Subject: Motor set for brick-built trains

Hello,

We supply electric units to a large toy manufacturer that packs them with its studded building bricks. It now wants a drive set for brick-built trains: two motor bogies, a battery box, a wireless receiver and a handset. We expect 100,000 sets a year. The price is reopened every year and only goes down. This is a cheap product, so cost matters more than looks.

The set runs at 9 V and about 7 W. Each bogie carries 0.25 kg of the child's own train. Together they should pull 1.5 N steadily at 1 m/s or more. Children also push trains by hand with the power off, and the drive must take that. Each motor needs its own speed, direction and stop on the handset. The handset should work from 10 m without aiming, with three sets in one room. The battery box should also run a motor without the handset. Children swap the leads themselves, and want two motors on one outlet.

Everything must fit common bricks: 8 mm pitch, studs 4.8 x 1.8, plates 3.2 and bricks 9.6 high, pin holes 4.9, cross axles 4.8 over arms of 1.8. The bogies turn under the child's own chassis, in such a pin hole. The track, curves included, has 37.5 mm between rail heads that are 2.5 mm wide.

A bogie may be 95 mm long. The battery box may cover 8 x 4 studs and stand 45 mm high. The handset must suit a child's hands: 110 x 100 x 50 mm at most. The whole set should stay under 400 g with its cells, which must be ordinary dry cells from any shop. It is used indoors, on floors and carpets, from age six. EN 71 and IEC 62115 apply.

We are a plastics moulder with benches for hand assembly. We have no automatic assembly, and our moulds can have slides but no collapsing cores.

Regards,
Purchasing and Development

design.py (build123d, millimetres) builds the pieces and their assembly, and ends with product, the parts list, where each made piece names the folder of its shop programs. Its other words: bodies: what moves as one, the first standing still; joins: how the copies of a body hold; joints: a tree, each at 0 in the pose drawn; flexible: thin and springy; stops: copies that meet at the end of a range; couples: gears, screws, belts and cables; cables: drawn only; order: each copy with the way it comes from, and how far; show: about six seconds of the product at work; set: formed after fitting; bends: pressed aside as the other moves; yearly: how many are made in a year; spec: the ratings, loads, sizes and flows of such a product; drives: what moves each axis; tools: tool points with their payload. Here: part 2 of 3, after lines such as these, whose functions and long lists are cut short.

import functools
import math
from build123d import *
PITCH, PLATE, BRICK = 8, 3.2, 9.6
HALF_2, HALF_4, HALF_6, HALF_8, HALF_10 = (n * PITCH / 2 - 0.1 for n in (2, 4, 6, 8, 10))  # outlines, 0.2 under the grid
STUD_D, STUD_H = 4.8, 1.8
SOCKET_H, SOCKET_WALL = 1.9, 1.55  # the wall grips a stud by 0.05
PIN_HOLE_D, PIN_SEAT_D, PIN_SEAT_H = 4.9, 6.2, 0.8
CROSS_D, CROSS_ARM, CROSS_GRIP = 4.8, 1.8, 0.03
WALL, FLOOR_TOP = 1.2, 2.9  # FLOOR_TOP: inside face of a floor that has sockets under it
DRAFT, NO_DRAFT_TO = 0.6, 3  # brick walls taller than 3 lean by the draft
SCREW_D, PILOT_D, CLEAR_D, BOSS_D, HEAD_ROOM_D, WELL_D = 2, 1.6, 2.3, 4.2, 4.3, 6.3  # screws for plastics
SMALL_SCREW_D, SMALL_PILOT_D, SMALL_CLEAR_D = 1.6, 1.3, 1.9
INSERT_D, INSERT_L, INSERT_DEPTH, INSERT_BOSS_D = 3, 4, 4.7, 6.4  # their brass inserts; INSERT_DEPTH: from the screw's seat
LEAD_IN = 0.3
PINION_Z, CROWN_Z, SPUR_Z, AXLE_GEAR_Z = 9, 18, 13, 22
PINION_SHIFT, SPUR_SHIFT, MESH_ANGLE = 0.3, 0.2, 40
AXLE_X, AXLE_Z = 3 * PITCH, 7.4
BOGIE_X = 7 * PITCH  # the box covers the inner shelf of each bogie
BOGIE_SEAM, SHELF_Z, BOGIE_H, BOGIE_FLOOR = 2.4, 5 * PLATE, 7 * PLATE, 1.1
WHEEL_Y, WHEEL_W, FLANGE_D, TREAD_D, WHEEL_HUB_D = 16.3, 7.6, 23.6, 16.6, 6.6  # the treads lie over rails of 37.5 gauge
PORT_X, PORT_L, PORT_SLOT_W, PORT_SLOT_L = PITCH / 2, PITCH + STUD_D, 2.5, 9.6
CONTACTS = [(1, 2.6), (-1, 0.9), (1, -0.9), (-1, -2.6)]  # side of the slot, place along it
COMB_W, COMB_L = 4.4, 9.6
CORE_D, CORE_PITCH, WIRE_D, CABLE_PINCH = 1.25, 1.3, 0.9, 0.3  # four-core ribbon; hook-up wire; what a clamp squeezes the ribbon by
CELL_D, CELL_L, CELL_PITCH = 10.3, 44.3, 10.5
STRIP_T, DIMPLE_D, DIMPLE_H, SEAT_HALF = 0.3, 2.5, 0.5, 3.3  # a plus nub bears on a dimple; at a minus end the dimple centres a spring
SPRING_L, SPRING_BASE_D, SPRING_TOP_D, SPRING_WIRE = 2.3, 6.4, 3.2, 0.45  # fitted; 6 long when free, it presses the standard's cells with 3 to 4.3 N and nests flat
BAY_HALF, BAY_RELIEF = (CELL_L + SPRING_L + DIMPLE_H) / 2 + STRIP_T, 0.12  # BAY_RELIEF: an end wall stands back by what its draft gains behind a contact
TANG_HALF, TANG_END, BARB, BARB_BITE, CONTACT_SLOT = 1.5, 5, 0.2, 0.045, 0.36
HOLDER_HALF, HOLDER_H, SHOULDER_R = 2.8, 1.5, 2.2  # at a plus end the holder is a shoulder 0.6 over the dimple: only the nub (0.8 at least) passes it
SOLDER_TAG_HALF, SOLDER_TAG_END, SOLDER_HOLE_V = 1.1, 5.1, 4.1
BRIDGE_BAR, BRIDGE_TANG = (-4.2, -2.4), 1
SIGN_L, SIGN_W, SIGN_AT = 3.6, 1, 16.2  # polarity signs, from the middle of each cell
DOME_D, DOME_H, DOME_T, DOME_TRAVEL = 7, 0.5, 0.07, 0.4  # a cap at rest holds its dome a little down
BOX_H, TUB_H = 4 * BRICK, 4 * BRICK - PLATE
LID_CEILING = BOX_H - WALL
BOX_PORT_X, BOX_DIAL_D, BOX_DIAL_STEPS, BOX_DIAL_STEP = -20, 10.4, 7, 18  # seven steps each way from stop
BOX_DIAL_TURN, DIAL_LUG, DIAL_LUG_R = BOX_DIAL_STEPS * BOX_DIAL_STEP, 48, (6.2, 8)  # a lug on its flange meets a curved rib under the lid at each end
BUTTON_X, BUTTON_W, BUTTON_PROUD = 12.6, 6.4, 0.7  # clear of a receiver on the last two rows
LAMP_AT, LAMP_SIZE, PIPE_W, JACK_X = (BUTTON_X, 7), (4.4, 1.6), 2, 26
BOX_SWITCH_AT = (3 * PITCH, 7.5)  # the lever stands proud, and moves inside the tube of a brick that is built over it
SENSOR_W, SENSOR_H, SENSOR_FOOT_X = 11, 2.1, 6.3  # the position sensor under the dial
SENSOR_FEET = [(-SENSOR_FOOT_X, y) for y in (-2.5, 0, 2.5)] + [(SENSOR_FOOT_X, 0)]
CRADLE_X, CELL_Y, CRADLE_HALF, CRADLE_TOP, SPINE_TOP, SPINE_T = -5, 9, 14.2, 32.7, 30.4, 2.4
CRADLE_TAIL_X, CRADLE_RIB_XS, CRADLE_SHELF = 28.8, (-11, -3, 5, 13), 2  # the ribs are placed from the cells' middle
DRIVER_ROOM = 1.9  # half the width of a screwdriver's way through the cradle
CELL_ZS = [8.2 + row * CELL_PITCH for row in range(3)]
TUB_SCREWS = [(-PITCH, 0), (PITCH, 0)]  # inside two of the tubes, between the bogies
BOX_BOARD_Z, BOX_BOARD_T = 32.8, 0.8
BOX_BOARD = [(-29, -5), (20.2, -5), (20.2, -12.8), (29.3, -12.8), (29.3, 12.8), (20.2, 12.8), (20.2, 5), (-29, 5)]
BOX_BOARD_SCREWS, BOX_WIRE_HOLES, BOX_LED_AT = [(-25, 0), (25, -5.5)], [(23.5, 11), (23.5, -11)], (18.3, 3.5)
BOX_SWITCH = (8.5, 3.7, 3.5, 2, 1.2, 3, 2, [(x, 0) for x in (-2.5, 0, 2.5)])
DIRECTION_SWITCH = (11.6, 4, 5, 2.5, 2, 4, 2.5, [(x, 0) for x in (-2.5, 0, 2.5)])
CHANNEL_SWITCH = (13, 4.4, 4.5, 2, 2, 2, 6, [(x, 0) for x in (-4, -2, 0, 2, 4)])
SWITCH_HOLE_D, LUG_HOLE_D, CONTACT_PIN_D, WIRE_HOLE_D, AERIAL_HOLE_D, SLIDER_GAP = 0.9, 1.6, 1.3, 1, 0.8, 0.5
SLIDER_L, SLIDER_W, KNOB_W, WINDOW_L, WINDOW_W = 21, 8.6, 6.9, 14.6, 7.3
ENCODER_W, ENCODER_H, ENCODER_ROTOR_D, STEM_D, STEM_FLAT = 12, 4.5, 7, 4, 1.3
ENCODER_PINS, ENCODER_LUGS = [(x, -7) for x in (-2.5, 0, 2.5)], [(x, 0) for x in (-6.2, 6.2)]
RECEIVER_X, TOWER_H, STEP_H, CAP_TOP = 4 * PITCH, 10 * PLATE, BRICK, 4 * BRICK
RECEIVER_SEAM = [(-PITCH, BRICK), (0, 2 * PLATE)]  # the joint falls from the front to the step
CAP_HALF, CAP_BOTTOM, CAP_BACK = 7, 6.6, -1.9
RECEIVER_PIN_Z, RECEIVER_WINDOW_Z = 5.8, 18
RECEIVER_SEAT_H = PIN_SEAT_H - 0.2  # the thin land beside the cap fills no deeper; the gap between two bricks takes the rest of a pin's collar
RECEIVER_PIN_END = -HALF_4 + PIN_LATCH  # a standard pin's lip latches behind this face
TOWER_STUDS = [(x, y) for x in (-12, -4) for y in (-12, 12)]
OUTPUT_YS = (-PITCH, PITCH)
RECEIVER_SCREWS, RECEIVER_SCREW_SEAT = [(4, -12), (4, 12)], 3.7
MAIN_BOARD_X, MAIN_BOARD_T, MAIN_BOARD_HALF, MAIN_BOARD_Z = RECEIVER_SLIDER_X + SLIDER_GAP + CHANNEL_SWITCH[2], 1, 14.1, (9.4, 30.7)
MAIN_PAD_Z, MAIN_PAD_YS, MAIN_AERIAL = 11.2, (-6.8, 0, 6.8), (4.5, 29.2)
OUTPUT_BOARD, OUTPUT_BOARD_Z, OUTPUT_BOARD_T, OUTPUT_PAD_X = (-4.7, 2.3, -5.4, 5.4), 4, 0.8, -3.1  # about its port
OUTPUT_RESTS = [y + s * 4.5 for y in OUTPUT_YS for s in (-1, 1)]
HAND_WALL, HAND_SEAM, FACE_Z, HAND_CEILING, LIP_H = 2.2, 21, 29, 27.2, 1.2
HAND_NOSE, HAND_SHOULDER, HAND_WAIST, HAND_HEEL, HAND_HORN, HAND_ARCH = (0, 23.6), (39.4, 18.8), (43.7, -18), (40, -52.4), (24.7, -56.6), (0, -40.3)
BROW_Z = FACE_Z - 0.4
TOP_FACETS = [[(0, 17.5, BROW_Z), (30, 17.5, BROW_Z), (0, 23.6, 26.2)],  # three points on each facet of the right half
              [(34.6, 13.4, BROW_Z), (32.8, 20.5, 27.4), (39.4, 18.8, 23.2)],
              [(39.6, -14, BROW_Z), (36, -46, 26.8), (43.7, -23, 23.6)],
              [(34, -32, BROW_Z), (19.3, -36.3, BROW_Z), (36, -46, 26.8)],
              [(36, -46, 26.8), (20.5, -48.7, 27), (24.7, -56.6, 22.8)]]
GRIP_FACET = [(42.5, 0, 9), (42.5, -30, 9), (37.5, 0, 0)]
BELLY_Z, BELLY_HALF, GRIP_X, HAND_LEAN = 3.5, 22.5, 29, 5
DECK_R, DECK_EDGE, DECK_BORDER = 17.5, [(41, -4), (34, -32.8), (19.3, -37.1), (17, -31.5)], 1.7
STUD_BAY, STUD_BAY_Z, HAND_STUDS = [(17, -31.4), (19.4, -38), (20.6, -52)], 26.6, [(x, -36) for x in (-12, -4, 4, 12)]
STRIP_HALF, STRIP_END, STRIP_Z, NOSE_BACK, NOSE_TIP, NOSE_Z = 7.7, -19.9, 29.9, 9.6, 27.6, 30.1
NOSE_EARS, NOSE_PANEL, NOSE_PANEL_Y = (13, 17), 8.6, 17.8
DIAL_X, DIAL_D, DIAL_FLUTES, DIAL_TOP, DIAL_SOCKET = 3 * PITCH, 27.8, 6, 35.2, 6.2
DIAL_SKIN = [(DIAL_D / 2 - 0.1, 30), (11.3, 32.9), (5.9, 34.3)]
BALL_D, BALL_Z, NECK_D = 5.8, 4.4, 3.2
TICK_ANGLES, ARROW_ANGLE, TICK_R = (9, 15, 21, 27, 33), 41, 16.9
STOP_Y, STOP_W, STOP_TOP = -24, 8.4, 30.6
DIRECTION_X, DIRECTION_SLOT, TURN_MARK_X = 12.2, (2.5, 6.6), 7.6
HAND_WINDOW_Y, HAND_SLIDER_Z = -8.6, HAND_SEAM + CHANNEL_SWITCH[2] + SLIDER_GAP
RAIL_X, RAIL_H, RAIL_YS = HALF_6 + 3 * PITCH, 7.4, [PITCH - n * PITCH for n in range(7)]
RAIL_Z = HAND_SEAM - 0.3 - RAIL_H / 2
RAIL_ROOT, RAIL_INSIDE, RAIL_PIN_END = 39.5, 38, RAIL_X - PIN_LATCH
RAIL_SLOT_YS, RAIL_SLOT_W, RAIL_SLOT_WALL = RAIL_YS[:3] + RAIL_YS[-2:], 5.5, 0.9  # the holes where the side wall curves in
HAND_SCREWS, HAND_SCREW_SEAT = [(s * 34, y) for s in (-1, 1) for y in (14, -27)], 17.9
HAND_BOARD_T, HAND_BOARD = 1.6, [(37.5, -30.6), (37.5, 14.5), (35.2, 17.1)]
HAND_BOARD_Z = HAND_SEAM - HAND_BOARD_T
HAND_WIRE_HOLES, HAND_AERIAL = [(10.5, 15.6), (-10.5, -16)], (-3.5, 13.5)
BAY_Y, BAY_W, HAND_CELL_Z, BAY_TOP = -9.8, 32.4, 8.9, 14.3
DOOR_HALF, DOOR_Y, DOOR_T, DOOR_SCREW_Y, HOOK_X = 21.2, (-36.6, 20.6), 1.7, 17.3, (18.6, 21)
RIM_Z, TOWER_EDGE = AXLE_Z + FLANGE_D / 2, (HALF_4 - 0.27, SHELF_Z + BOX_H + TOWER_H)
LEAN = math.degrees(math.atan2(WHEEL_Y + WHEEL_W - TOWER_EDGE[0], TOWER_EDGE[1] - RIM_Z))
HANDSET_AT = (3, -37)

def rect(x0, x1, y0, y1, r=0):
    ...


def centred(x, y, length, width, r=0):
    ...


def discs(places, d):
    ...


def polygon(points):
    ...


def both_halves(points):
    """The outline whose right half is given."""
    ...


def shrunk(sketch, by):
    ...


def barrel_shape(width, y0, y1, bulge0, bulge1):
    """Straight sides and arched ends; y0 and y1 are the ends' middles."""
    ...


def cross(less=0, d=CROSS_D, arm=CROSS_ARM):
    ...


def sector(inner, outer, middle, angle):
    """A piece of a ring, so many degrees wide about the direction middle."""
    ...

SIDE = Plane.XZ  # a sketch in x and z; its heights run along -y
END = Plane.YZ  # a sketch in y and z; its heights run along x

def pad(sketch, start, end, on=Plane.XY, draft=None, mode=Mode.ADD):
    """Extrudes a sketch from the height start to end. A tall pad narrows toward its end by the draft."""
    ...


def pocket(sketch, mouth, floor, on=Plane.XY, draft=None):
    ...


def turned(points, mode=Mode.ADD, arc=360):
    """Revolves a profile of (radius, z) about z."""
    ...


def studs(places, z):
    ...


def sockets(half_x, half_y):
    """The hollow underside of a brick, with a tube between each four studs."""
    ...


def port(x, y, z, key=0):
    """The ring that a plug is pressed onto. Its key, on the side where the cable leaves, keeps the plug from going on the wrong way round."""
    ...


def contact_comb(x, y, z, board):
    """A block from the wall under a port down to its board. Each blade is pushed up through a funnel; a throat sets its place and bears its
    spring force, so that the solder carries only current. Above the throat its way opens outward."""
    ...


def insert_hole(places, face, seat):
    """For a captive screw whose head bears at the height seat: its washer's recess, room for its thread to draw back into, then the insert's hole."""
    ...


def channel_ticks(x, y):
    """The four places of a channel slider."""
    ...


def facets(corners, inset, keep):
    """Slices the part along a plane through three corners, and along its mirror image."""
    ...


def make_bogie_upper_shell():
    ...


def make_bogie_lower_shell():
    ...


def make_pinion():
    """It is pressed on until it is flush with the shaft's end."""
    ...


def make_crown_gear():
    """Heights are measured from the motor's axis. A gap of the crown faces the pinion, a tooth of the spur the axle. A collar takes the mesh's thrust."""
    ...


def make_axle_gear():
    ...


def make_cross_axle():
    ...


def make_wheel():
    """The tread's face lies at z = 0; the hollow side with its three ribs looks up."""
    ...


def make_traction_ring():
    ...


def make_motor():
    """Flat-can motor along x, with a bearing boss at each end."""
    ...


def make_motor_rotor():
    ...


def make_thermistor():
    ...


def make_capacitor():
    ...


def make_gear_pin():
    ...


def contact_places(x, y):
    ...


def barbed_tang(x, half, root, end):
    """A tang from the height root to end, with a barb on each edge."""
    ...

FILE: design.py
def contact_plate(cells, tag=False):
    """The outline of a contact: a seat and a tang for each cell, and on a terminal a tag for its wire."""
    half = max(cells) + SEAT_HALF
    tangs = [point for x in cells[::-1] for point in barbed_tang(x, TANG_HALF, -SEAT_HALF, -TANG_END)]
    top = both_halves([(SOLDER_TAG_HALF, SEAT_HALF), (SOLDER_TAG_HALF, SOLDER_TAG_END)])[::-1] if tag else []
    return [(half, SEAT_HALF), (half, -SEAT_HALF), *tangs, (-half, -SEAT_HALF), (-half, SEAT_HALF), *top]


def dimpled_plate(outline, cells, holes=()):
    r = DIMPLE_D / 2
    with BuildPart() as plate:
        pad(polygon(outline), 0, STRIP_T)
        for z, mode in ((STRIP_T, Mode.ADD), (0, Mode.SUBTRACT)):
            with Locations(*[(x, 0, z) for x in cells]):
                Cone(r + DIMPLE_H, r, DIMPLE_H, align=(Align.CENTER, Align.CENTER, Align.MIN), mode=mode)
        if holes:
            pocket(discs(holes, WIRE_HOLE_D), 0, STRIP_T)
    return plate.part


LINK_CELLS, TERMINAL_CELLS, BRIDGE_CELLS, SOLDER_HOLES = (-CELL_PITCH / 2, CELL_PITCH / 2), (0,), (-CELL_Y, CELL_Y), [(0, SOLDER_HOLE_V)]
LINK_PLATE, TERMINAL_PLATE = contact_plate(LINK_CELLS), contact_plate(TERMINAL_CELLS, tag=True)
BRIDGE_SEAT = [(CELL_Y + SEAT_HALF, BRIDGE_BAR[0]), (CELL_Y + SEAT_HALF, SEAT_HALF), (CELL_Y - SEAT_HALF, SEAT_HALF), (CELL_Y - SEAT_HALF, BRIDGE_BAR[1])]
BRIDGE_PLATE = BRIDGE_SEAT + barbed_tang(0, BRIDGE_TANG, BRIDGE_BAR[1], 0) + [(-x, y) for x, y in BRIDGE_SEAT[::-1]]


def make_cell_link():
    return dimpled_plate(LINK_PLATE, LINK_CELLS)


def make_cell_terminal():
    """Its wire is soldered into the tag before it is pressed in."""
    return dimpled_plate(TERMINAL_PLATE, TERMINAL_CELLS, SOLDER_HOLES)


def make_cell_bridge():
    """Joins the two columns of cells at the bottom; x runs across the box, y up."""
    return dimpled_plate(BRIDGE_PLATE, BRIDGE_CELLS)


def make_cell_spring():
    """The envelope of a conical spring at its fitted length."""
    base, top = SPRING_BASE_D / 2, SPRING_TOP_D / 2
    with BuildPart() as spring:
        turned([(base, 0), (base, SPRING_WIRE), (top, SPRING_L), (top - SPRING_WIRE, SPRING_L), (top - SPRING_WIRE, SPRING_L - SPRING_WIRE / 2), (base - SPRING_WIRE, SPRING_WIRE / 2), (base - SPRING_WIRE, 0)])
    return spring.part


def seat(at, opening, facing):
    return Plane(at, Vector(opening).cross(Vector(facing)), facing).location


def cell_seat(bay, pole):
    """The end wall at a cell's plus (1) or minus (-1). bay: the cell's middle, the way to its plus, and the side from which it is put in."""
    middle, plus, opening = (Vector(v) for v in bay)
    return seat(middle + plus * pole * BAY_HALF, opening, plus * -pole)


def contact_holders(bay, deep, poles=(1, -1)):
    """A slotted block on each end wall, into which a contact's tang is pressed. At the plus end it reaches over the contact, and keeps a reversed cell off it."""
    slot = TANG_HALF + BARB - BARB_BITE
    for pole in poles:
        with BuildPart(mode=Mode.PRIVATE) as holder:
            pad(rect(-HOLDER_HALF, HOLDER_HALF, -0.4, HOLDER_H), deep, SHOULDER_R if pole > 0 else SEAT_HALF + 0.05, SIDE)
            pocket(rect(-SEAT_HALF, SEAT_HALF, -1, CONTACT_SLOT), SHOULDER_R, SEAT_HALF + 0.05, SIDE)
            pocket(rect(-slot, slot, -1, CONTACT_SLOT), SEAT_HALF, TANG_END + 0.1, SIDE)
        add(cell_seat(bay, pole) * holder.part)


def polarity_signs(bay, deep, aside=(0, 0, 0)):
    """A plus and a minus, sunk into the floor of a cell's bay."""
    middle, plus, opening = (Vector(v) for v in bay)
    with BuildSketch(mode=Mode.PRIVATE) as signs:
        add([centred(pole * SIGN_AT, 0, SIGN_L, SIGN_W) for pole in (1, -1)])
        add(centred(SIGN_AT, 0, SIGN_W, SIGN_L))
    pocket(signs.sketch, 0, -0.3, Plane(middle - opening * deep + Vector(aside), plus, opening))


def make_cell():
    r = CELL_D / 2
    with BuildPart() as cell:
        turned([(0, 0), (r - 0.4, 0), (r, 0.5), (r, CELL_L - 1.7), (r - 0.4, CELL_L - 1.2), (1.85, CELL_L - 1.2), (1.85, CELL_L), (0, CELL_L)])
    return cell.part


def make_snap_dome():
    r = DOME_D / 2
    with BuildPart() as dome:
        with BuildSketch(Plane.XZ):
            with BuildLine():
                TangentArc((0, DOME_H), (r, 0), tangent=(1, 0))
                TangentArc((0, DOME_H - DOME_T), (r - 0.4, 0), tangent=(1, 0))
                Line((0, DOME_H), (0, DOME_H - DOME_T))
                Line((r, 0), (r - 0.4, 0))
            make_face()
        revolve(axis=Axis.Z)
    return dome.part


def make_switch_body(switch):
    length, width, height, along, across, _, travel, pins = switch
    with BuildPart() as body:
        pad(centred(0, 0, length, width), 0, height, draft=0)
        pocket(centred(0, 0, along + travel, across + 0.1), height, height - 1)
        for x, y in pins:
            pad(centred(x, y, 0.6, 0.4), 0, -2.4)
    return body.part


def make_switch_lever(switch):
    _, _, height, along, across, out, _, _ = switch
    with BuildPart() as lever:
        pad(centred(0, 0, along, across), height - 0.95, height + out, draft=0)
    return lever.part


def bare_board(outline, thickness, holes):
    with BuildPart() as board:
        pad(outline, 0, thickness)
        for places, d in holes:
            pocket(discs(places, d), 0, thickness)
    return board.part


def pin_places(place, pins):
    return [tuple((place * Pos(x, y)).position)[:2] for x, y in pins]


# ======== Battery box
def make_box_tub():
    with BuildPart() as tub:
        pad(rect(-HALF_8, HALF_8, -HALF_4, HALF_4), TUB_H, 0)
        pocket(rect(-HALF_8 + WALL, HALF_8 - WALL, -HALF_4 + WALL, HALF_4 - WALL), TUB_H, FLOOR_TOP)
        sockets(HALF_8, HALF_4)
        pocket(discs(TUB_SCREWS, CLEAR_D), SOCKET_H, FLOOR_TOP)
    return tub.part


CRADLE_ENDS = (CRADLE_X - BAY_HALF, CRADLE_X + BAY_HALF)


def make_box_lid():
    lip, board_top = WALL + 0.1, BOX_BOARD_Z + BOX_BOARD_T
    with BuildPart() as lid:
        pad(rect(-HALF_8, HALF_8, -HALF_4, HALF_4), TUB_H, BOX_H)
        pad(rect(-HALF_8 + lip, HALF_8 - lip, -HALF_4 + lip, HALF_4 - lip), TUB_H, TUB_H - 0.7)
        pocket(rect(-HALF_8 + lip + 1, HALF_8 - lip - 1, -HALF_4 + lip + 1, HALF_4 - lip - 1), TUB_H - 0.7, LID_CEILING)
        studs([(x * PITCH + PITCH / 2, y) for x in range(-4, 4) for y in (-1.5 * PITCH, 1.5 * PITCH)], BOX_H)
        studs([(BOX_PORT_X + PITCH, -PITCH / 2), (BOX_PORT_X + PITCH, PITCH / 2)], BOX_H)
        port(BOX_PORT_X, 0, BOX_H, key=-1)
        contact_comb(BOX_PORT_X, 0, BOX_H, board_top)
        # The sunken panel, and the dial's ticks
        with BuildSketch(mode=Mode.PRIVATE) as relief:
            add(rect(2, HALF_8 + 1, -8.7, 8.7))
            Circle(9.2, mode=Mode.SUBTRACT)
            with PolarLocations(6.7, 2 * BOX_DIAL_STEPS + 1, -BOX_DIAL_TURN, 2 * BOX_DIAL_TURN + BOX_DIAL_STEP):
                Rectangle(1.4, 0.6)
        pocket(relief.sketch, BOX_H, BOX_H - 0.2)
        pad(discs([(JACK_X, 0)], 6.4), LID_CEILING, LID_CEILING - 1.6)
        pocket(discs([(JACK_X, 0)], 4), BOX_H, BOX_H - 1.6)
        # Ways for dial, button, lamp and switch
        pocket(discs([(0, 0)], BOX_DIAL_D + 0.4), BOX_H, LID_CEILING)
        pocket(centred(BUTTON_X, 0, BUTTON_W + 0.4, BUTTON_W + 0.4, 1), BOX_H, LID_CEILING)
        pocket(centred(*LAMP_AT, LAMP_SIZE[0] - 0.06, LAMP_SIZE[1] - 0.06), BOX_H, LID_CEILING)
        pocket(centred(*BOX_SWITCH_AT, 4.6, 1.6), BOX_H, LID_CEILING)
        pad(sector(*DIAL_LUG_R, 180, 360 - 2 * BOX_DIAL_TURN - DIAL_LUG), LID_CEILING, LID_CEILING - WALL)
        # Bosses for the two screws that hold cradle and board, and ribs that steady the cradle
        pad(discs(BOX_BOARD_SCREWS, 3.6), LID_CEILING, board_top)
        pocket(discs(BOX_BOARD_SCREWS, SMALL_PILOT_D), board_top, LID_CEILING + 0.1)
        for x, out in zip(CRADLE_ENDS, (-1, 1)):
            for side in (-1, 1):
                pad(rect(x, x + out * WALL, side * 10, side * 14), LID_CEILING, CRADLE_TOP)
    return lid.part


BOX_LINKS = [seat((x, side * CELL_Y, z + CELL_PITCH / 2), (0, side, 0), (facing, 0, 0)) for x, facing, z in zip(CRADLE_ENDS, (1, -1), (CELL_ZS[1], CELL_ZS[0])) for side in (1, -1)]
BOX_TERMINALS = [seat((CRADLE_ENDS[1], side * CELL_Y, CELL_ZS[2]), (0, side, 0), (-1, 0, 0)) for side in (1, -1)]
BOX_BRIDGE = seat((CRADLE_ENDS[0], 0, CELL_ZS[0]), (0, 0, 1), (1, 0, 0))
BOX_BAYS = [((CRADLE_X, side * CELL_Y, z), (side * (-1) ** row, 0, 0), (0, side, 0)) for side in (1, -1) for row, z in enumerate(CELL_ZS)]
BRIDGE_SLOT = BRIDGE_TANG + BARB - BARB_BITE


def make_cell_cradle():
    (wall_x, far_x), bar_top = CRADLE_ENDS, CELL_ZS[0] + BRIDGE_BAR[1]
    (x0, y0), (x1, y1) = BOX_BOARD_SCREWS
    shelf, room = BOX_BOARD_Z - CRADLE_SHELF, DRIVER_ROOM
    with BuildPart() as cradle:
        pad(rect(x0 + room, CRADLE_TAIL_X + 0.5, FLOOR_TOP, SPINE_TOP), -SPINE_T / 2, SPINE_T / 2, SIDE)
        for x in (-14, 0, 13):  # posts under the board, the middle one under the dial
            pad(centred(x, 0, 3, SPINE_T), SPINE_TOP, BOX_BOARD_Z)
        for side in (-1, 1):
            for x, out in ((wall_x, -1), (far_x, 1), (CRADLE_TAIL_X, 1)):
                pad(rect(x, x + out * (WALL + 0.2), FLOOR_TOP, CRADLE_TOP), 0, side * CRADLE_HALF, SIDE)
            for x in (CRADLE_X + along for along in CRADLE_RIB_XS):  # ribs with a trough for each cell
                pad(centred(x, (FLOOR_TOP + SPINE_TOP) / 2, WALL + 0.3, SPINE_TOP - FLOOR_TOP), 0, side * 6.4, SIDE)
                pocket(discs([(-side * CELL_Y, z) for z in CELL_ZS], CELL_PITCH), x - 1, x + 1, END)
        pad(discs(TUB_SCREWS, INSERT_BOSS_D), FLOOR_TOP, 13, draft=0)
        insert_hole(TUB_SCREWS, FLOOR_TOP, SOCKET_H)
        # Two channels, open to one side and below, lead a screwdriver up to slotted shelves under the board
        pad(rect(wall_x - 0.3, x0 + room + 1.4, bar_top, BOX_BOARD_Z), 0, -room - 1.4, SIDE)
        pocket(rect(wall_x, x0 + room, 0, shelf), 0, -room, SIDE)
        pad(rect(wall_x - 0.3, x0 + room + 1.4, shelf, BOX_BOARD_Z), 0, 2.8, SIDE)
        pad(rect(x1 - room - 1.4, CRADLE_TAIL_X + 0.3, shelf - 8, BOX_BOARD_Z), -SPINE_T / 2, 2.8 - y1, SIDE)
        pocket(rect(x1 - room, x1 + room, shelf - 9, shelf), 2.8 - y1, SPINE_T / 2, SIDE)
        for x, y in BOX_BOARD_SCREWS:
            pocket(rect(x - SMALL_CLEAR_D / 2, x + SMALL_CLEAR_D / 2, shelf - 0.5, BOX_BOARD_Z + 1), 2.8 - y, -y - SMALL_CLEAR_D / 2, SIDE)
        for bay in BOX_BAYS:
            (_, _, z), (plus, _, _), _ = bay
            contact_holders(bay, CELL_Y, (plus,) if z == CELL_ZS[0] else (1, -1))  # the bridge has a holder of its own
            polarity_signs(bay, CELL_Y - SPINE_T / 2, aside=(2, 0, -1.5))
        for side in (1, -1):  # a notch behind each terminal's tag, for its wire
            pocket(centred(far_x + 1, CELL_ZS[2], 2.6, 2 * SOLDER_TAG_HALF + 0.6), -side * CRADLE_HALF, -side * (CELL_Y + SEAT_HALF), SIDE)
        # The slot into which the bridge's barbed tang is pressed from below, and the shoulder at its plus end
        pad(rect(wall_x - 0.3, wall_x + 1.6, bar_top, CELL_ZS[0] + 1.2), -2.2, 2.2, SIDE, 0)
        pocket(rect(wall_x, wall_x + CONTACT_SLOT, -BRIDGE_SLOT, BRIDGE_SLOT), bar_top, CELL_ZS[0] + 0.1)
        with BuildPart(mode=Mode.PRIVATE) as shoulder:
            pad(rect(wall_x - 0.4, wall_x + HOLDER_H, bar_top, CELL_ZS[0] + 1.2), 2.2, CELL_Y - SHOULDER_R, SIDE)
            pocket(rect(wall_x - 1, wall_x + CONTACT_SLOT, 0, CELL_ZS[1]), CELL_Y - SHOULDER_R, CELL_Y - SEAT_HALF - 0.1, SIDE)
        add(shoulder.part)
    return cradle.part


def make_power_button():
    with BuildPart() as button:
        pad(centred(0, 0, BUTTON_W + 1.2, BUTTON_W + 1.2, 1.6), LID_CEILING - 1, LID_CEILING)
        pad(centred(0, 0, BUTTON_W, BUTTON_W, 0.8), LID_CEILING, BOX_H + BUTTON_PROUD)
        chamfer(button.edges().group_by(Axis.Z)[-1], 0.2)
        pad(discs([(0, 0)], 2.2), LID_CEILING - 1, BOX_BOARD_Z + BOX_BOARD_T + DOME_TRAVEL)
    return button.part


PIPE_RUN = Vector(LAMP_AT) - Vector(BOX_LED_AT)
PIPE_SIDE = Plane(BOX_LED_AT, PIPE_RUN, PIPE_RUN.cross(Vector(0, 0, 1)))  # a sketch along the pipe, from the LED, and up


def make_light_pipe():
    """A periscope: one 45 degree face over the LED turns its light along the bar, a second turns it up into the window, where the pipe is pressed in."""
    half, run, under, foot = PIPE_W / 2, PIPE_RUN.length, LID_CEILING - PIPE_W, BOX_BOARD_Z + BOX_BOARD_T + 1
    with BuildPart() as pipe:
        pad(polygon([(-half, foot), (half, foot), (half, under), (run - half, under), (run + half - LEAD_IN, LID_CEILING - LEAD_IN), (run + half - LEAD_IN, LID_CEILING), (half, LID_CEILING), (-half, under)]), -half, half, PIPE_SIDE)
        pad(centred(*LAMP_AT, *LAMP_SIZE), LID_CEILING, BOX_H - 0.2)
        chamfer(pipe.edges().group_by(Axis.Z)[-1], 0.15)
    return pipe.part


def stem_outline(less=0):
    with BuildSketch() as stem:
        Circle((STEM_D - less) / 2)
        add(rect(-STEM_D, STEM_D, STEM_FLAT - less / 2, STEM_D), mode=Mode.SUBTRACT)
    return stem.sketch


def make_box_dial():
    """Sets speed and direction of a motor that is plugged onto the box itself. A cross axle turns it; its flange is trapped under the lid."""
    r, foot, flange = BOX_DIAL_D / 2, BOX_BOARD_Z + BOX_BOARD_T + SENSOR_H + 0.1, LID_CEILING - 0.15
    with BuildPart() as dial:
        turned([(0, foot), (r + 0.8, foot), (r + 0.8, flange), (r, flange), (r, BOX_H - LEAD_IN), (r - LEAD_IN, BOX_H), (0, BOX_H)])
        pad(sector(r, DIAL_LUG_R[1], 0, DIAL_LUG), foot, flange)
        pad(stem_outline(), foot, foot - SENSOR_H + 0.3)
        chamfer(dial.edges().group_by(Axis.Z)[0], LEAD_IN)
        pocket(cross(CROSS_GRIP), BOX_H, BOX_H - 1.6)
        pocket(rect(3.3, r - 0.5, -0.4, 0.4), BOX_H, BOX_H - 0.2)  # pointer
    return dial.part


def make_dial_sensor():
    with BuildPart() as body:
        pad(centred(0, 0, SENSOR_W, SENSOR_W, 2), 0, SENSOR_H)
        pocket(discs([(0, 0)], ENCODER_ROTOR_D + 0.1), SENSOR_H, 0.2)
        for x, y in SENSOR_FEET:
            pad(rect(math.copysign(SENSOR_W / 2, x), x + math.copysign(0.3, x), y - 0.4, y + 0.4), 0, 0.2)
    return body.part


def make_sensor_rotor():
    with BuildPart() as rotor:
        pad(discs([(0, 0)], ENCODER_ROTOR_D), 0.25, SENSOR_H)
        pocket(stem_outline(0.04), SENSOR_H, 0.25)
    return rotor.part


BOX_SWITCH_PLACE = Pos(*BOX_SWITCH_AT)


def make_box_board():
    return bare_board(polygon(BOX_BOARD), BOX_BOARD_T, [(BOX_BOARD_SCREWS, SMALL_CLEAR_D), (contact_places(BOX_PORT_X, 0), CONTACT_PIN_D), (BOX_WIRE_HOLES, WIRE_HOLE_D), (pin_places(BOX_SWITCH_PLACE, BOX_SWITCH[7]), SWITCH_HOLE_D)])


# ======== Receiver
def under_seam(lift=0):
    """Seen from the side: all that lies under the joint of base and housing."""
    (x0, z0), (x1, z1) = RECEIVER_SEAM
    return polygon([(-60, -60), (60, -60), (60, z1 + lift), (x1, z1 + lift), (x0, z0 + lift), (-60, z0 + lift)])


def cap_outline(gap=0):
    return barrel_shape(2 * (CAP_HALF + gap), CAP_BOTTOM - gap, CAP_TOP + gap, BRICK - CAP_BOTTOM, CAP_HALF + gap - 0.01)


def slider_window(y, more=0):
    return barrel_shape(WINDOW_W + 2 * more, y - WINDOW_L / 2 - more, y + WINDOW_L / 2 + more, 1.3, 1.3)


def make_receiver_base():
    inner, pins = HALF_4 - SOCKET_WALL, [(y, RECEIVER_PIN_Z) for y in (-PITCH, PITCH)]
    board_back = MAIN_BOARD_X + MAIN_BOARD_T
    with BuildPart() as base:
        pad(rect(-HALF_4, HALF_4, -HALF_4, HALF_4), BRICK, 0)
        pocket(rect(-inner, inner, -inner, inner), BRICK, FLOOR_TOP)
        pad(under_seam(), -20, 20, SIDE, 0, Mode.INTERSECT)
        sockets(HALF_4, HALF_4)
        for side in (-1, 1):
            pad(rect(-15, RECEIVER_PIN_END, side * 4.5, side * 11.5), FLOOR_TOP, MAIN_BOARD_Z[0])  # round the pin hole
            pad(rect(RECEIVER_PIN_END + 0.9, board_back + 0.4, side * 5, side * 12), FLOOR_TOP, RECEIVER_PIN_Z + PIN_HOLE_D / 2 + 0.15)  # shuts the room for the pin's lip
            # The main board stands on a post at each side, between two lugs
            pad(rect(MAIN_BOARD_X - 1.3, board_back + 1.3, side * 11.2, side * 13), FLOOR_TOP, MAIN_BOARD_Z[0])
            pad(rect(board_back + 0.05, board_back + 1.2, side * 11.6, side * 12.9), MAIN_BOARD_Z[0], MAIN_BOARD_Z[0] + 1.2)
            pad(rect(MAIN_BOARD_X - 1.2, MAIN_BOARD_X - 0.05, side * 11.6, side * 12.9), MAIN_BOARD_Z[0], MAIN_BOARD_Z[0] + 1.2)
            pad(rect(-13.5, -10.5, side * 13.3, side * (HALF_4 - WALL - 0.05)), FLOOR_TOP, BRICK + 1.5)  # locates the tower
        for y in OUTPUT_RESTS:
            pad(rect(9, inner + 0.2, y - WALL / 2, y + WALL / 2), FLOOR_TOP, OUTPUT_BOARD_Z, draft=1)
        pad(discs(RECEIVER_SCREWS, WELL_D), FLOOR_TOP, RECEIVER_SCREW_SEAT + 1)
        pocket(discs(RECEIVER_SCREWS, HEAD_ROOM_D), SOCKET_H, RECEIVER_SCREW_SEAT, draft=1)
        pocket(discs(RECEIVER_SCREWS, CLEAR_D), RECEIVER_SCREW_SEAT, RECEIVER_SCREW_SEAT + 1)
        pocket(discs(pins, PIN_HOLE_D), -HALF_4, RECEIVER_PIN_END + 0.2, END, 0)
        pocket(discs(pins, PIN_SEAT_D), -HALF_4, -HALF_4 + RECEIVER_SEAT_H, END)
        pocket(cap_outline(0.1), -HALF_4 - 1, -inner + 0.1, END)
        pocket(rect(inner - 0.5, HALF_4 + 1, -2.7, 2.7), 2 * PLATE, 2 * PLATE - CORE_D + CABLE_PINCH)  # clamps the lead
    return base.part


@functools.cache
def tower_body(inset, top):
    with BuildPart() as body:
        pad(rect(-HALF_4 + inset, HALF_4 - inset, -HALF_4 + inset, HALF_4 - inset), 2 * PLATE, top)
        pocket(rect(-0.4 - inset, 30, -30, 30), CAP_TOP, STEP_H - inset)
    return body.part


@functools.cache
def cap_way():
    with BuildPart() as way:
        pad(rect(-20, -1.4, -CAP_HALF - 0.33, CAP_HALF + 0.33), 2 * PLATE, CAP_TOP + 1)
    return way.part


def make_receiver_housing():
    port_x, ceiling = PITCH + PORT_X, TOWER_H - WALL
    with BuildSketch() as skyline:
        add(rect(-20, 20, 0, TOWER_H))
        add(discs([(0, CAP_TOP - CAP_HALF)], 2 * CAP_HALF - 0.2))
    with BuildPart() as housing:
        add(tower_body(0, CAP_TOP))
        pad(skyline.sketch, -20, 20, END, 0, Mode.INTERSECT)
        add(tower_body(WALL, ceiling), mode=Mode.SUBTRACT)
        pocket(under_seam(), -20, 20, SIDE, 0)
        add(cap_way(), mode=Mode.SUBTRACT)
        studs(TOWER_STUDS, TOWER_H)
        pocket(discs(TOWER_STUDS, 2.6), TOWER_H + STUD_H, TOWER_H)  # thicker walls than a hollow stud has
        studs([(PORT_X, y + s * PITCH / 2) for y in OUTPUT_YS for s in (-1, 1)], STEP_H)
        for y in OUTPUT_YS:
            port(port_x, y, STEP_H, key=1)
            pad(rect(port_x + 1.5, HALF_4 - 0.5, y - COMB_L / 2, y + COMB_L / 2), STEP_H - WALL, 2 * PLATE + 0.1)  # ties the comb to the wall
            contact_comb(port_x, y, STEP_H, OUTPUT_BOARD_Z + OUTPUT_BOARD_T)
        pad(discs(RECEIVER_SCREWS, BOSS_D - 0.2), STEP_H - WALL, RECEIVER_SCREW_SEAT + 1)
        pocket(discs(RECEIVER_SCREWS, PILOT_D), RECEIVER_SCREW_SEAT + 1, STEP_H + 0.8)
        for side in (-1, 1):  # guides of the main board
            for x in (MAIN_BOARD_X - 0.05 - WALL, MAIN_BOARD_X + MAIN_BOARD_T + 0.05):
                pad(rect(x, x + WALL, side * (MAIN_BOARD_HALF - 0.9), side * 15), ceiling, ceiling - NO_DRAFT_TO)
    return housing.part


def make_receiver_cap():
    front, back, spring = -HALF_4 + 0.05, -HALF_4 + 0.05 + WALL, CAP_TOP - CAP_HALF
    with BuildSketch() as arch:
        add(discs([(0, spring)], 2 * CAP_HALF - 0.04))
        add(discs([(0, spring)], 2 * CAP_HALF - 2.9), mode=Mode.SUBTRACT)
        add(rect(-10, 10, 0, TOWER_H - 1), mode=Mode.SUBTRACT)
    with BuildPart() as cap:
        pad(cap_outline(), front, back, END)
        pad(arch.sketch, back, CAP_BACK, END)
        for side in (-1, 1):  # flanges that key it behind the front wall
            pad(polygon([(back, side * 5.6), (back, side * CAP_HALF), (back + 0.3, side * CAP_HALF), (back + 0.3, side * 8.5), (back + 1.3, side * 8.5), (back + 1.3, side * 5.6)]), BRICK + 1.5, TOWER_H - WALL - 0.05, draft=0)
        pocket(slider_window(RECEIVER_WINDOW_Z), front, back, END)
        pocket(slider_window(RECEIVER_WINDOW_Z, 0.5), front, front + 0.3, END)
        pocket(channel_ticks(5.5, RECEIVER_WINDOW_Z), front, front + 0.2, END)
    return cap.part


def channel_slider(top):
    """A plate that shuts the window in every place, with a ridged knob; the switch's lever is pressed into its back."""
    half, lever = KNOB_W / 2, CHANNEL_SWITCH[3] - 0.04
    with BuildPart() as slider:
        pad(centred(0, 0, SLIDER_W, SLIDER_L), 0, 1)
        pad(barrel_shape(KNOB_W, -half, half, 1.2, 1.2), 1, top - 0.4, draft=1)
        pad(barrel_shape(KNOB_W - 0.4, -0.9, 0.9, 0.4, 0.4), top - 0.4, top)
        for way in (-1, 1):
            pocket(polygon([(-1.1, way * 1.5), (1.1, way * 1.5), (0, way * 2.6)]), top - 0.4, top - 0.6)
        pocket(centred(0, 0, lever, lever), 0, CHANNEL_SWITCH[5] - SLIDER_GAP)
        pocket(centred(0, 0, lever + 2 * LEAD_IN, lever + 2 * LEAD_IN), 0, LEAD_IN, draft=45)
    return slider.part


def make_receiver_slider():
    return channel_slider(2.7)


def make_handset_slider():
    return channel_slider(4.6)


MAIN_SWITCH_PLACE = Pos(0, RECEIVER_WINDOW_Z) * Rot(0, 0, 90)


def make_receiver_board():
    """x runs across the receiver and y up; the switch stands on the upper face."""
    return bare_board(rect(-MAIN_BOARD_HALF, MAIN_BOARD_HALF, *MAIN_BOARD_Z), MAIN_BOARD_T, [(pin_places(MAIN_SWITCH_PLACE, CHANNEL_SWITCH[7]), SWITCH_HOLE_D), ([MAIN_AERIAL], AERIAL_HOLE_D)])


def make_output_board():
    return bare_board(rect(*OUTPUT_BOARD), OUTPUT_BOARD_T, [(contact_places(0, 0), CONTACT_PIN_D)])

# ======== Handset
@functools.cache
def handset_outline(inset):
    left = lambda point: (-point[0], point[1])
    with BuildSketch() as outline:
        with BuildLine():
            ThreePointArc(HAND_SHOULDER, HAND_NOSE, left(HAND_SHOULDER))
            ThreePointArc(left(HAND_SHOULDER), left(HAND_WAIST), left(HAND_HEEL))
            Line(left(HAND_HEEL), left(HAND_HORN))
            ThreePointArc(left(HAND_HORN), HAND_ARCH, HAND_HORN)
            Line(HAND_HORN, HAND_HEEL)
            ThreePointArc(HAND_HEEL, HAND_WAIST, HAND_SHOULDER)
        make_face()
    return shrunk(outline.sketch, inset)


def deck_outline():
    with BuildSketch() as deck:
        with BuildLine():
            edge = both_halves(DECK_EDGE)[::-1]
            Polyline(*edge)
            RadiusArc(edge[-1], (DIAL_X, DECK_R), -DECK_R)
            Line((DIAL_X, DECK_R), (-DIAL_X, DECK_R))
            RadiusArc((-DIAL_X, DECK_R), edge[0], -DECK_R)
        make_face()
    return deck.sketch


def nose_outline(more=0):
    return barrel_shape(2 * (STRIP_HALF + more), NOSE_BACK + 1.4 - more, NOSE_TIP + more, -1.4, 3.9)


@functools.cache
def top_body(inset):
    """The faceted body of the top shell; with an inset, the room in it."""
    with BuildPart() as body:
        pad(handset_outline(inset), HAND_SEAM, min(BROW_Z, FACE_Z - inset * (FACE_Z - HAND_CEILING) / HAND_WALL), draft=3)
        for corners in TOP_FACETS:
            facets(corners, 0.85 * inset, Keep.BOTTOM)
        if inset:
            pocket(shrunk(polygon(both_halves(STUD_BAY)), -0.7 * inset), FACE_Z, STUD_BAY_Z - 0.8 * inset, draft=1)
    return body.part


@functools.cache
def nose_way():
    with BuildPart() as way:
        pad(nose_outline(0.15), HAND_SEAM, NOSE_Z + 1)
    return way.part


def face_marks():
    """The scale under each dial, and the turning arrow beside each direction switch."""
    with BuildSketch() as scale_:
        with Locations(*[Rot(0, 0, -90 + s * a) * Pos(TICK_R, 0) for a in TICK_ANGLES for s in (-1, 1)]):
            SlotOverall(2.6, 0.8)
        with Locations((0, -TICK_R + 0.3)):
            SlotOverall(3.8, 1.8, rotation=90)
        with Locations(*[Rot(0, 0, s * ARROW_ANGLE) * Pos(0, -TICK_R) * Rot(0, 0, 90 - s * 90) for s in (-1, 1)]):
            RegularPolygon(1.5, 3)
    with BuildSketch() as arrow:
        Circle(2.3)
        Circle(1.4, mode=Mode.SUBTRACT)
        add(polygon([(0, 0), (4, -2.2), (4, 3.4)]), mode=Mode.SUBTRACT)
        add(polygon([(0.3, 0.7), (2.1, 0.7), (2.1, 2.5)]))
    with BuildSketch() as marks:
        with Locations((-DIAL_X, 0), (DIAL_X, 0)):
            add(scale_.sketch)
        right = Pos(TURN_MARK_X, STOP_Y) * arrow.sketch
        add([right, right.mirror(Plane.YZ)])
    return marks.sketch


DIALS = [(-DIAL_X, 0), (DIAL_X, 0)]
STOPS = [(-DIAL_X, STOP_Y), (DIAL_X, STOP_Y)]


def make_handset_top_shell():
    with BuildPart() as room:
        add(top_body(HAND_WALL))
        pad(discs(DIALS, DIAL_D + 2.6), HAND_CEILING - 2.5, HAND_CEILING)
        pocket(discs(HAND_SCREWS, BOSS_D), HAND_CEILING, HAND_SEAM)  # screw bosses
        for side in (-1, 1):  # ribs that hold the nose cap's ears down
            pocket(rect(side * (STRIP_HALF - 0.5), side * (STRIP_HALF + 0.3 + WALL), NOSE_EARS[0], NOSE_EARS[1] + 0.6), HAND_CEILING, HAND_SEAM + WALL)
            pocket(rect(side * (STRIP_HALF - 0.5), side * (STRIP_HALF + 0.3 + WALL), NOSE_EARS[1] + 0.05, NOSE_EARS[1] + 0.05 + WALL), HAND_CEILING, HAND_SEAM)
    with BuildPart() as rebate:
        pad(handset_outline(HAND_WALL / 2), HAND_SEAM, HAND_SEAM + LIP_H + 0.1)
        pocket(handset_outline(HAND_WALL + 0.2), HAND_SEAM, HAND_SEAM + LIP_H + 0.1)
    with BuildPart() as shell:
        add(top_body(0))
        pad(deck_outline(), HAND_SEAM + 4, FACE_Z + 0.3, draft=1)
        pocket(shrunk(deck_outline(), DECK_BORDER), FACE_Z + 0.3, FACE_Z)
        pad(barrel_shape(2 * STRIP_HALF, STRIP_END, NOSE_BACK + 3, 4.2, 0.5), FACE_Z, STRIP_Z, draft=20)
        pocket(polygon(both_halves(STUD_BAY)), FACE_Z + 0.4, STUD_BAY_Z, draft=3)
        studs(HAND_STUDS, STUD_BAY_Z)
        add(room.part, mode=Mode.SUBTRACT)
        add(rebate.part, mode=Mode.SUBTRACT)
        pocket(face_marks(), FACE_Z, FACE_Z - 0.3)
        pocket(channel_ticks(-5.9, HAND_WINDOW_Y), STRIP_Z, STRIP_Z - 0.3)
        # Ways for dials, stop caps, levers, slider and nose cap
        pocket(discs(DIALS, DIAL_D + 0.5), FACE_Z, HAND_CEILING)
        for (x, y), side in zip(STOPS, (-1, 1)):
            pocket(centred(x, y, STOP_W + 0.4, STOP_W + 0.4, 1.7), FACE_Z, HAND_CEILING)
            pocket(centred(side * DIRECTION_X, y, *DIRECTION_SLOT), FACE_Z, HAND_CEILING)
        pocket(slider_window(HAND_WINDOW_Y), STRIP_Z, HAND_CEILING)
        pocket(slider_window(HAND_WINDOW_Y, 0.9), STRIP_Z, STRIP_Z - 0.8, draft=40)
        add(nose_way(), mode=Mode.SUBTRACT)
        pocket(discs(HAND_SCREWS, PILOT_D), HAND_SEAM, HAND_CEILING - 0.6)
    return shell.part


@functools.cache
def bottom_body(inset):
    """The body of the bottom shell, with a grip under each side; with an inset, the room in it."""
    floor = 0.9 * inset
    with BuildPart() as body:
        pad(handset_outline(inset), HAND_SEAM, floor, draft=HAND_LEAN)
        facets(GRIP_FACET, inset, Keep.TOP)
        pocket(polygon(both_halves([(GRIP_X + 0.2 * inset, floor), (BELLY_HALF + 0.2 * inset, BELLY_Z + floor)])), -60, 60, SIDE, 0)
        pad(nose_outline(-inset), HAND_SEAM, HAND_SEAM - 8 + inset, draft=HAND_LEAN)
    return body.part


BAY_ENDS = (BAY_Y - BAY_HALF, BAY_Y + BAY_HALF)
HAND_LINKS = [seat((side * CELL_PITCH / 2, y, HAND_CELL_Z), (0, 0, -1), (0, side, 0)) for y, side in zip(BAY_ENDS, (1, -1))]
HAND_TERMINALS = [seat((-side * CELL_PITCH, y, HAND_CELL_Z), (0, 0, -1), (0, side, 0)) for y, side in zip(BAY_ENDS, (1, -1))]
HAND_BAYS = [((n * CELL_PITCH, BAY_Y, HAND_CELL_Z), (0, 1 if n else -1, 0), (0, 0, -1)) for n in (-1, 0, 1)]
HAND_FLOOR = BELLY_Z + 0.9 * HAND_WALL


def wire_ways():
    """Behind each terminal, a way for its wire through the bay's end wall and the floor."""
    with BuildSketch() as ways:
        for y, side in zip(BAY_ENDS, (-1, 1)):
            add(rect(side * CELL_PITCH - SOLDER_TAG_HALF - 0.3, side * CELL_PITCH + SOLDER_TAG_HALF + 0.3, y - side * 0.2, y + side * 2.9))
    return ways.sketch


@functools.cache
def rail_slots():
    """Round-bottomed slots in the side walls, open to the rim: room for a standard pin's lip to latch behind the rail."""
    with BuildPart() as slots:
        for side in (-1, 1):
            for y in RAIL_SLOT_YS:
                pad(rect(side * RAIL_INSIDE, side * RAIL_PIN_END, y - RAIL_SLOT_W / 2, y + RAIL_SLOT_W / 2), HAND_SEAM, RAIL_Z - RAIL_SLOT_W / 2)
        fillet(slots.edges().filter_by(Axis.X).group_by(Axis.Z)[0], PIN_HOLE_D / 2)
    return slots.part


def make_handset_bottom_shell():
    bay = lambda more: rect(-BAY_W / 2 - more, BAY_W / 2 + more, BAY_ENDS[0] - more, BAY_ENDS[1] + more)
    holes = [(y, RAIL_Z) for y in RAIL_YS]
    with BuildSketch() as rail:
        SlotCenterPoint((sum(RAIL_YS) / len(RAIL_YS), RAIL_Z), holes[0], RAIL_H)
    with BuildPart() as shell:
        add(bottom_body(0))
        for side in (-1, 1):  # a beam of seven pin holes on each side
            pad(rail.sketch, side * RAIL_ROOT, side * RAIL_X, END)
            pad(rect(RAIL_YS[0], RAIL_YS[0] + RAIL_H / 2, RAIL_Z, HAND_SEAM), side * RAIL_ROOT, side * (RAIL_PIN_END + RAIL_SLOT_WALL), END)  # a gusset walls the front slot in
        pad(handset_outline(HAND_WALL / 2 + 0.1), HAND_SEAM, HAND_SEAM + LIP_H)
        pocket(handset_outline(HAND_WALL), HAND_SEAM + LIP_H, HAND_SEAM)
        pocket(centred(0, HAND_NOSE[1], 2 * STRIP_HALF + 0.4, 10), HAND_SEAM + LIP_H, HAND_SEAM)
        add(bottom_body(HAND_WALL), mode=Mode.SUBTRACT)
        add(rail_slots(), mode=Mode.SUBTRACT)
        for y in RAIL_SLOT_YS:  # the rim's lip is left out over them
            for side in (-1, 1):
                pocket(rect(side * RAIL_INSIDE, side * RAIL_X, y - RAIL_SLOT_W / 2, y + RAIL_SLOT_W / 2), HAND_SEAM + LIP_H, HAND_SEAM)
        for side in (-1, 1):
            pocket(discs(holes, PIN_HOLE_D), side * RAIL_X, side * RAIL_INSIDE, END, 0)
            pocket(discs(holes, PIN_SEAT_D), side * RAIL_X, side * (RAIL_X - PIN_SEAT_H), END)
        # The bay for three cells, its contacts' holders and the door's hold
        pad(bay(1.5), HAND_FLOOR - 0.2, BAY_TOP + 1.3)
        pad(discs([(0, DOOR_SCREW_Y)], INSERT_BOSS_D), HAND_FLOOR - 0.2, 13.3)
        pocket(bay(BAY_RELIEF), BELLY_Z, BAY_TOP)
        for y in (BAY_Y - 11, BAY_Y + 11):
            pad(centred(0, y, BAY_W + 0.4, WALL), BAY_TOP, BAY_TOP - 2.7)
            pocket(discs([(x * CELL_PITCH, HAND_CELL_Z) for x in (-1, 0, 1)], CELL_PITCH - 0.05), -y - 1, -y + 1, SIDE)
        for cell in HAND_BAYS:
            contact_holders(cell, BAY_TOP + 0.2 - HAND_CELL_Z)
            polarity_signs(cell, BAY_TOP - HAND_CELL_Z)
        pocket(wire_ways(), BELLY_Z, BELLY_Z + 2.6)
        insert_hole([(0, DOOR_SCREW_Y)], BELLY_Z, BELLY_Z - WALL)
        for side in (-1, 1):
            pocket(rect(side * (HOOK_X[0] - 0.15), side * (HOOK_X[1] + 0.15), DOOR_Y[0] - 0.1, DOOR_Y[0] + 2.8), BELLY_Z, HAND_FLOOR + 0.1)
            for y in (-27.5, 7):  # posts under the board
                pad(centred(side * 6.5, y, WALL, 3), BAY_TOP + 1.3, HAND_BOARD_Z)
            for y in (-PITCH * 1.5, PITCH / 2):  # ribs from the bay to the side wall
                with BuildPart(mode=Mode.PRIVATE) as rib:
                    pad(rect(side * (BAY_W / 2 + 0.7), side * RAIL_X, y - 0.8, y + 0.8), 0, BAY_TOP - 2)
                    add(bottom_body(HAND_WALL / 2), mode=Mode.INTERSECT)
                add(rib.part)
        # Wells for the four screws, which also clamp the board
        pad(discs(HAND_SCREWS, WELL_D + 0.6), 1, HAND_BOARD_Z)
        pocket(discs(HAND_SCREWS, HEAD_ROOM_D + 0.3), 0, HAND_SCREW_SEAT)
        pocket(discs(HAND_SCREWS, CLEAR_D), HAND_SCREW_SEAT, HAND_BOARD_Z)
    return shell.part


def make_cell_door():
    back, toe = DOOR_Y[0], HAND_FLOOR + 0.05
    with BuildPart() as door:
        pad(rect(-DOOR_HALF - 0.6, DOOR_HALF + 0.6, *DOOR_Y, 0.6), BELLY_Z, BELLY_Z - DOOR_T, draft=15)
        hook = polygon([(back + 1.3, BELLY_Z), (back + 1.3, toe + 1.1), (back - 1.3, toe + 1.1), (back - 1.3, toe + 0.3), (back - 0.9, toe), (back, toe), (back, BELLY_Z)])
        for side in (-1, 1):
            pad(hook, side * HOOK_X[0], side * HOOK_X[1], END)
        pocket(discs([(0, DOOR_SCREW_Y)], CLEAR_D), BELLY_Z, BELLY_Z - DOOR_T)
        pocket(discs([(0, DOOR_SCREW_Y)], HEAD_ROOM_D), BELLY_Z - DOOR_T, BELLY_Z - WALL)  # keeps the head off the table
    return door.part


def make_nose_cap():
    with BuildPart() as cap:
        pad(nose_outline(), HAND_SEAM, NOSE_Z)
        chamfer(cap.edges().group_by(Axis.Z)[-1], 0.4)
        pad(rect(-STRIP_HALF - 1.6, STRIP_HALF + 1.6, *NOSE_EARS), HAND_SEAM, HAND_SEAM + WALL)
        pocket(shrunk(nose_outline(), WALL), HAND_SEAM, NOSE_Z - 1.4)
        with BuildSketch(mode=Mode.PRIVATE) as frame:
            add(centred(0, NOSE_PANEL_Y, NOSE_PANEL, NOSE_PANEL))
            add(centred(0, NOSE_PANEL_Y, NOSE_PANEL - 1.2, NOSE_PANEL - 1.2), mode=Mode.SUBTRACT)
        pocket(frame.sketch, NOSE_Z, NOSE_Z - 0.3)
    return cap.part


def make_dial():
    r, flange, hub_foot = DIAL_D / 2, HAND_CEILING - 0.2, HAND_SEAM + ENCODER_H + 0.1
    with BuildPart() as dial:
        turned([(0, DIAL_TOP), (4.9, DIAL_TOP), *DIAL_SKIN[::-1], (r, flange), (r + 0.9, flange), (r + 0.9, flange - WALL), (r - 1.3, flange - WALL), (r - 1.5, 29.5), (10.6, 31.3), (3.8, 32.9), (3.7, 27.8), (2.3, 27.8), (2.2, hub_foot), (0, hub_foot)])
        with BuildPart(mode=Mode.PRIVATE) as flute:
            turned([(x - 0.25, z - 0.45) for x, z in DIAL_SKIN] + [(5.65, 36), (r + 0.5, 36), (r + 0.5, 29.55)], arc=17)
        with PolarLocations(0, DIAL_FLUTES, 22):
            add(flute.part, mode=Mode.SUBTRACT)
        pad(stem_outline(), hub_foot, hub_foot - NO_DRAFT_TO)
        chamfer(dial.edges().group_by(Axis.Z)[0], LEAD_IN)
        pocket(cross(d=8.2, arm=3.4), DIAL_TOP, DIAL_TOP - 0.4)
        pocket(cross(CROSS_GRIP), DIAL_TOP, DIAL_TOP - DIAL_SOCKET, draft=0)
    return dial.part


def make_ball_pin():
    """A finger ball on a stub of cross axle; z = 0 is the dial's top."""
    foot = -DIAL_SOCKET + 0.2
    with BuildPart() as pin:
        turned([(0, foot), (CROSS_D / 2 - 0.5, foot), (CROSS_D / 2, foot + 0.7), (CROSS_D / 2, -0.4), (0, -0.4)])
        pad(cross(d=2 * CROSS_D), foot, 0, draft=0, mode=Mode.INTERSECT)
        turned([(0, -0.4), (CROSS_D / 2, -0.4), (CROSS_D / 2, 0.6), (NECK_D / 2, 1.2), (NECK_D / 2, BALL_Z), (0, BALL_Z)])
        with Locations((0, 0, BALL_Z)):
            Sphere(BALL_D / 2)
        for side in (-1, 1):  # the ball is cored from both sides
            pocket(discs([(0, BALL_Z)], 1.8), side * BALL_D / 2, side * 0.6, SIDE, 2)
    return pin.part


def make_stop_cap():
    shoulder = STOP_TOP - 0.7
    with BuildPart() as cap:
        pad(centred(0, 0, STOP_W, STOP_W, 1.5), HAND_CEILING, STOP_TOP, draft=1)
        with Locations((0, 0, STOP_TOP - 20)):
            Sphere(20, rotation=(90, 0, 0), mode=Mode.INTERSECT)
        pad(centred(0, 0, STOP_W + 1.8, STOP_W + 1.8, 1), HAND_CEILING, HAND_CEILING - WALL)
        pocket(centred(0, 0, STOP_W - 2.6, STOP_W - 2.6, 0.6), HAND_CEILING - WALL, shoulder - 0.9)
        pad(discs([(0, 0)], 2.4), shoulder - 0.9, HAND_SEAM + DOME_TRAVEL)
    return cap.part


def make_encoder_body():
    with BuildPart() as body:
        pad(centred(0, 0, ENCODER_W, ENCODER_W, 0.6), 0, ENCODER_H, draft=0)
        pocket(discs([(0, 0)], ENCODER_ROTOR_D + 0.1), ENCODER_H, 0.6, draft=0)
        for x, y in ENCODER_PINS:
            pad(rect(x - 0.3, x + 0.3, y - 0.2, -ENCODER_W / 2), 1.2, 1.6)
            pad(centred(x, y, 0.6, 0.4), 1.2, -2.4, draft=0)
        for x, y in ENCODER_LUGS:
            pad(centred(x, y, 0.4, 1.3), ENCODER_H - 1, -2.4, draft=0)
    return body.part


def make_encoder_rotor():
    with BuildPart() as rotor:
        pad(discs([(0, 0)], ENCODER_ROTOR_D), 0.65, ENCODER_H + 0.1, draft=0)
        pocket(stem_outline(0.04), ENCODER_H + 0.1, 0.65, draft=0)
    return rotor.part


ENCODER_PLACES = [Pos(x, y) for x, y in DIALS]
DIRECTION_PLACES = [Pos(side * DIRECTION_X, STOP_Y) * Rot(0, 0, 90) for side in (-1, 1)]
HAND_SWITCH_PLACE = Pos(0, HAND_WINDOW_Y) * Rot(0, 0, 90)


def make_handset_board():
    pins = pin_places(HAND_SWITCH_PLACE, CHANNEL_SWITCH[7])
    pins += [at for place in DIRECTION_PLACES for at in pin_places(place, DIRECTION_SWITCH[7])]
    pins += [at for place in ENCODER_PLACES for at in pin_places(place, ENCODER_PINS)]
    lugs = [at for place in ENCODER_PLACES for at in pin_places(place, ENCODER_LUGS)]
    return bare_board(polygon(both_halves(HAND_BOARD)), HAND_BOARD_T, [(HAND_SCREWS, CLEAR_D), (pins, SWITCH_HOLE_D), (lugs, LUG_HOLE_D), (HAND_WIRE_HOLES, WIRE_HOLE_D), ([HAND_AERIAL], AERIAL_HOLE_D)])


# ======== Where everything stands
TRAIN = Pos(0, RIM_Z) * Rot(-90 - LEAN, 0, 0) * Pos(0, -WHEEL_Y - WHEEL_W, -RIM_Z)  # the train's own axes: x along, y across, z toward its top
HANDSET = Pos(*HANDSET_AT)
BOGIES = [TRAIN * Pos(-BOGIE_X, 0), TRAIN * Pos(BOGIE_X, 0) * Rot(0, 0, 180)]
ENDS = [bogie * Rot(0, 0, turn) for bogie in BOGIES for turn in (180, 0)]  # outer and inner end of the left bogie, then of the right
BOX = TRAIN * Pos(0, 0, SHELF_Z)
RECEIVER = BOX * Pos(RECEIVER_X, 0, BOX_H)
PLUGS = [RECEIVER * Pos(PITCH, PITCH, STEP_H), RECEIVER * Pos(PITCH, -PITCH, STEP_H), BOX * Pos(BOX_PORT_X + PORT_X, 0, BOX_H) * Rot(0, 0, 180)]
BOX_BOARD_TOP = BOX * Pos(0, 0, BOX_BOARD_Z + BOX_BOARD_T)
MAIN_BOARD_FACE = RECEIVER * Plane((MAIN_BOARD_X, 0, 0), (0, -1, 0), (-1, 0, 0)).location
OUTPUTS = [RECEIVER * Pos(PITCH + PORT_X, y, OUTPUT_BOARD_Z) for y in OUTPUT_YS]
HAND_BOARD_TOP = HANDSET * Pos(0, 0, HAND_SEAM)
CHANNEL_SWITCHES = [HAND_BOARD_TOP * HAND_SWITCH_PLACE, MAIN_BOARD_FACE * MAIN_SWITCH_PLACE]
ACROSS, ALONG, UPSIDE_DOWN = Rot(-90, 0, 0), Rot(0, 90, 0), Rot(180, 0, 0)  # turn a piece's z to y, to x, to -z
AXLE_TEETH_ON = (15, 5, 6, 12)  # the tooth at which each axle gear stands in mesh
AXLE_TURNS = [MESH_ANGLE + 180 + (teeth - 0.5) * 360 / AXLE_GEAR_Z for teeth in AXLE_TEETH_ON]
AXLES = [end * Pos(AXLE_X, 0, AXLE_Z) * ACROSS * Rot(0, 0, turn) for end, turn in zip(ENDS, AXLE_TURNS)]
WHEELS = [axle * flip * Pos(0, 0, WHEEL_Y) for axle in AXLES for flip in (Pos(), UPSIDE_DOWN)]
CONTACT_PLACES = [Pos(0, along) * Rot(0, 0, 90 - 90 * side) for side, along in CONTACTS]
SPRINGS = [unit * cell_seat(bay, -1) * Pos(0, 0, STRIP_T) for unit, bays in ((BOX, BOX_BAYS), (HANDSET, HAND_BAYS)) for bay in bays]
COVER_SCREWS = [*[BOX * Pos(x, y, SOCKET_H) * UPSIDE_DOWN for x, y in TUB_SCREWS], HANDSET * Pos(0, DOOR_SCREW_Y, BELLY_Z - WALL) * UPSIDE_DOWN]
KEEPERS = [*[BOX * Pos(x, y, FLOOR_TOP) for x, y in TUB_SCREWS], HANDSET * Pos(0, DOOR_SCREW_Y, BELLY_Z)]

if __name__ == "__main__":
    upper_shell, lower_shell, motor, rotor, thermistor, capacitor = make_bogie_upper_shell(), make_bogie_lower_shell(), make_motor(), make_motor_rotor(), make_thermistor(), make_capacitor()
    pinion, crown_gear, gear_pin, axle_gear, cross_axle, wheel, ring = make_pinion(), make_crown_gear(), make_gear_pin(), make_axle_gear(), make_cross_axle(), make_wheel(), make_traction_ring()
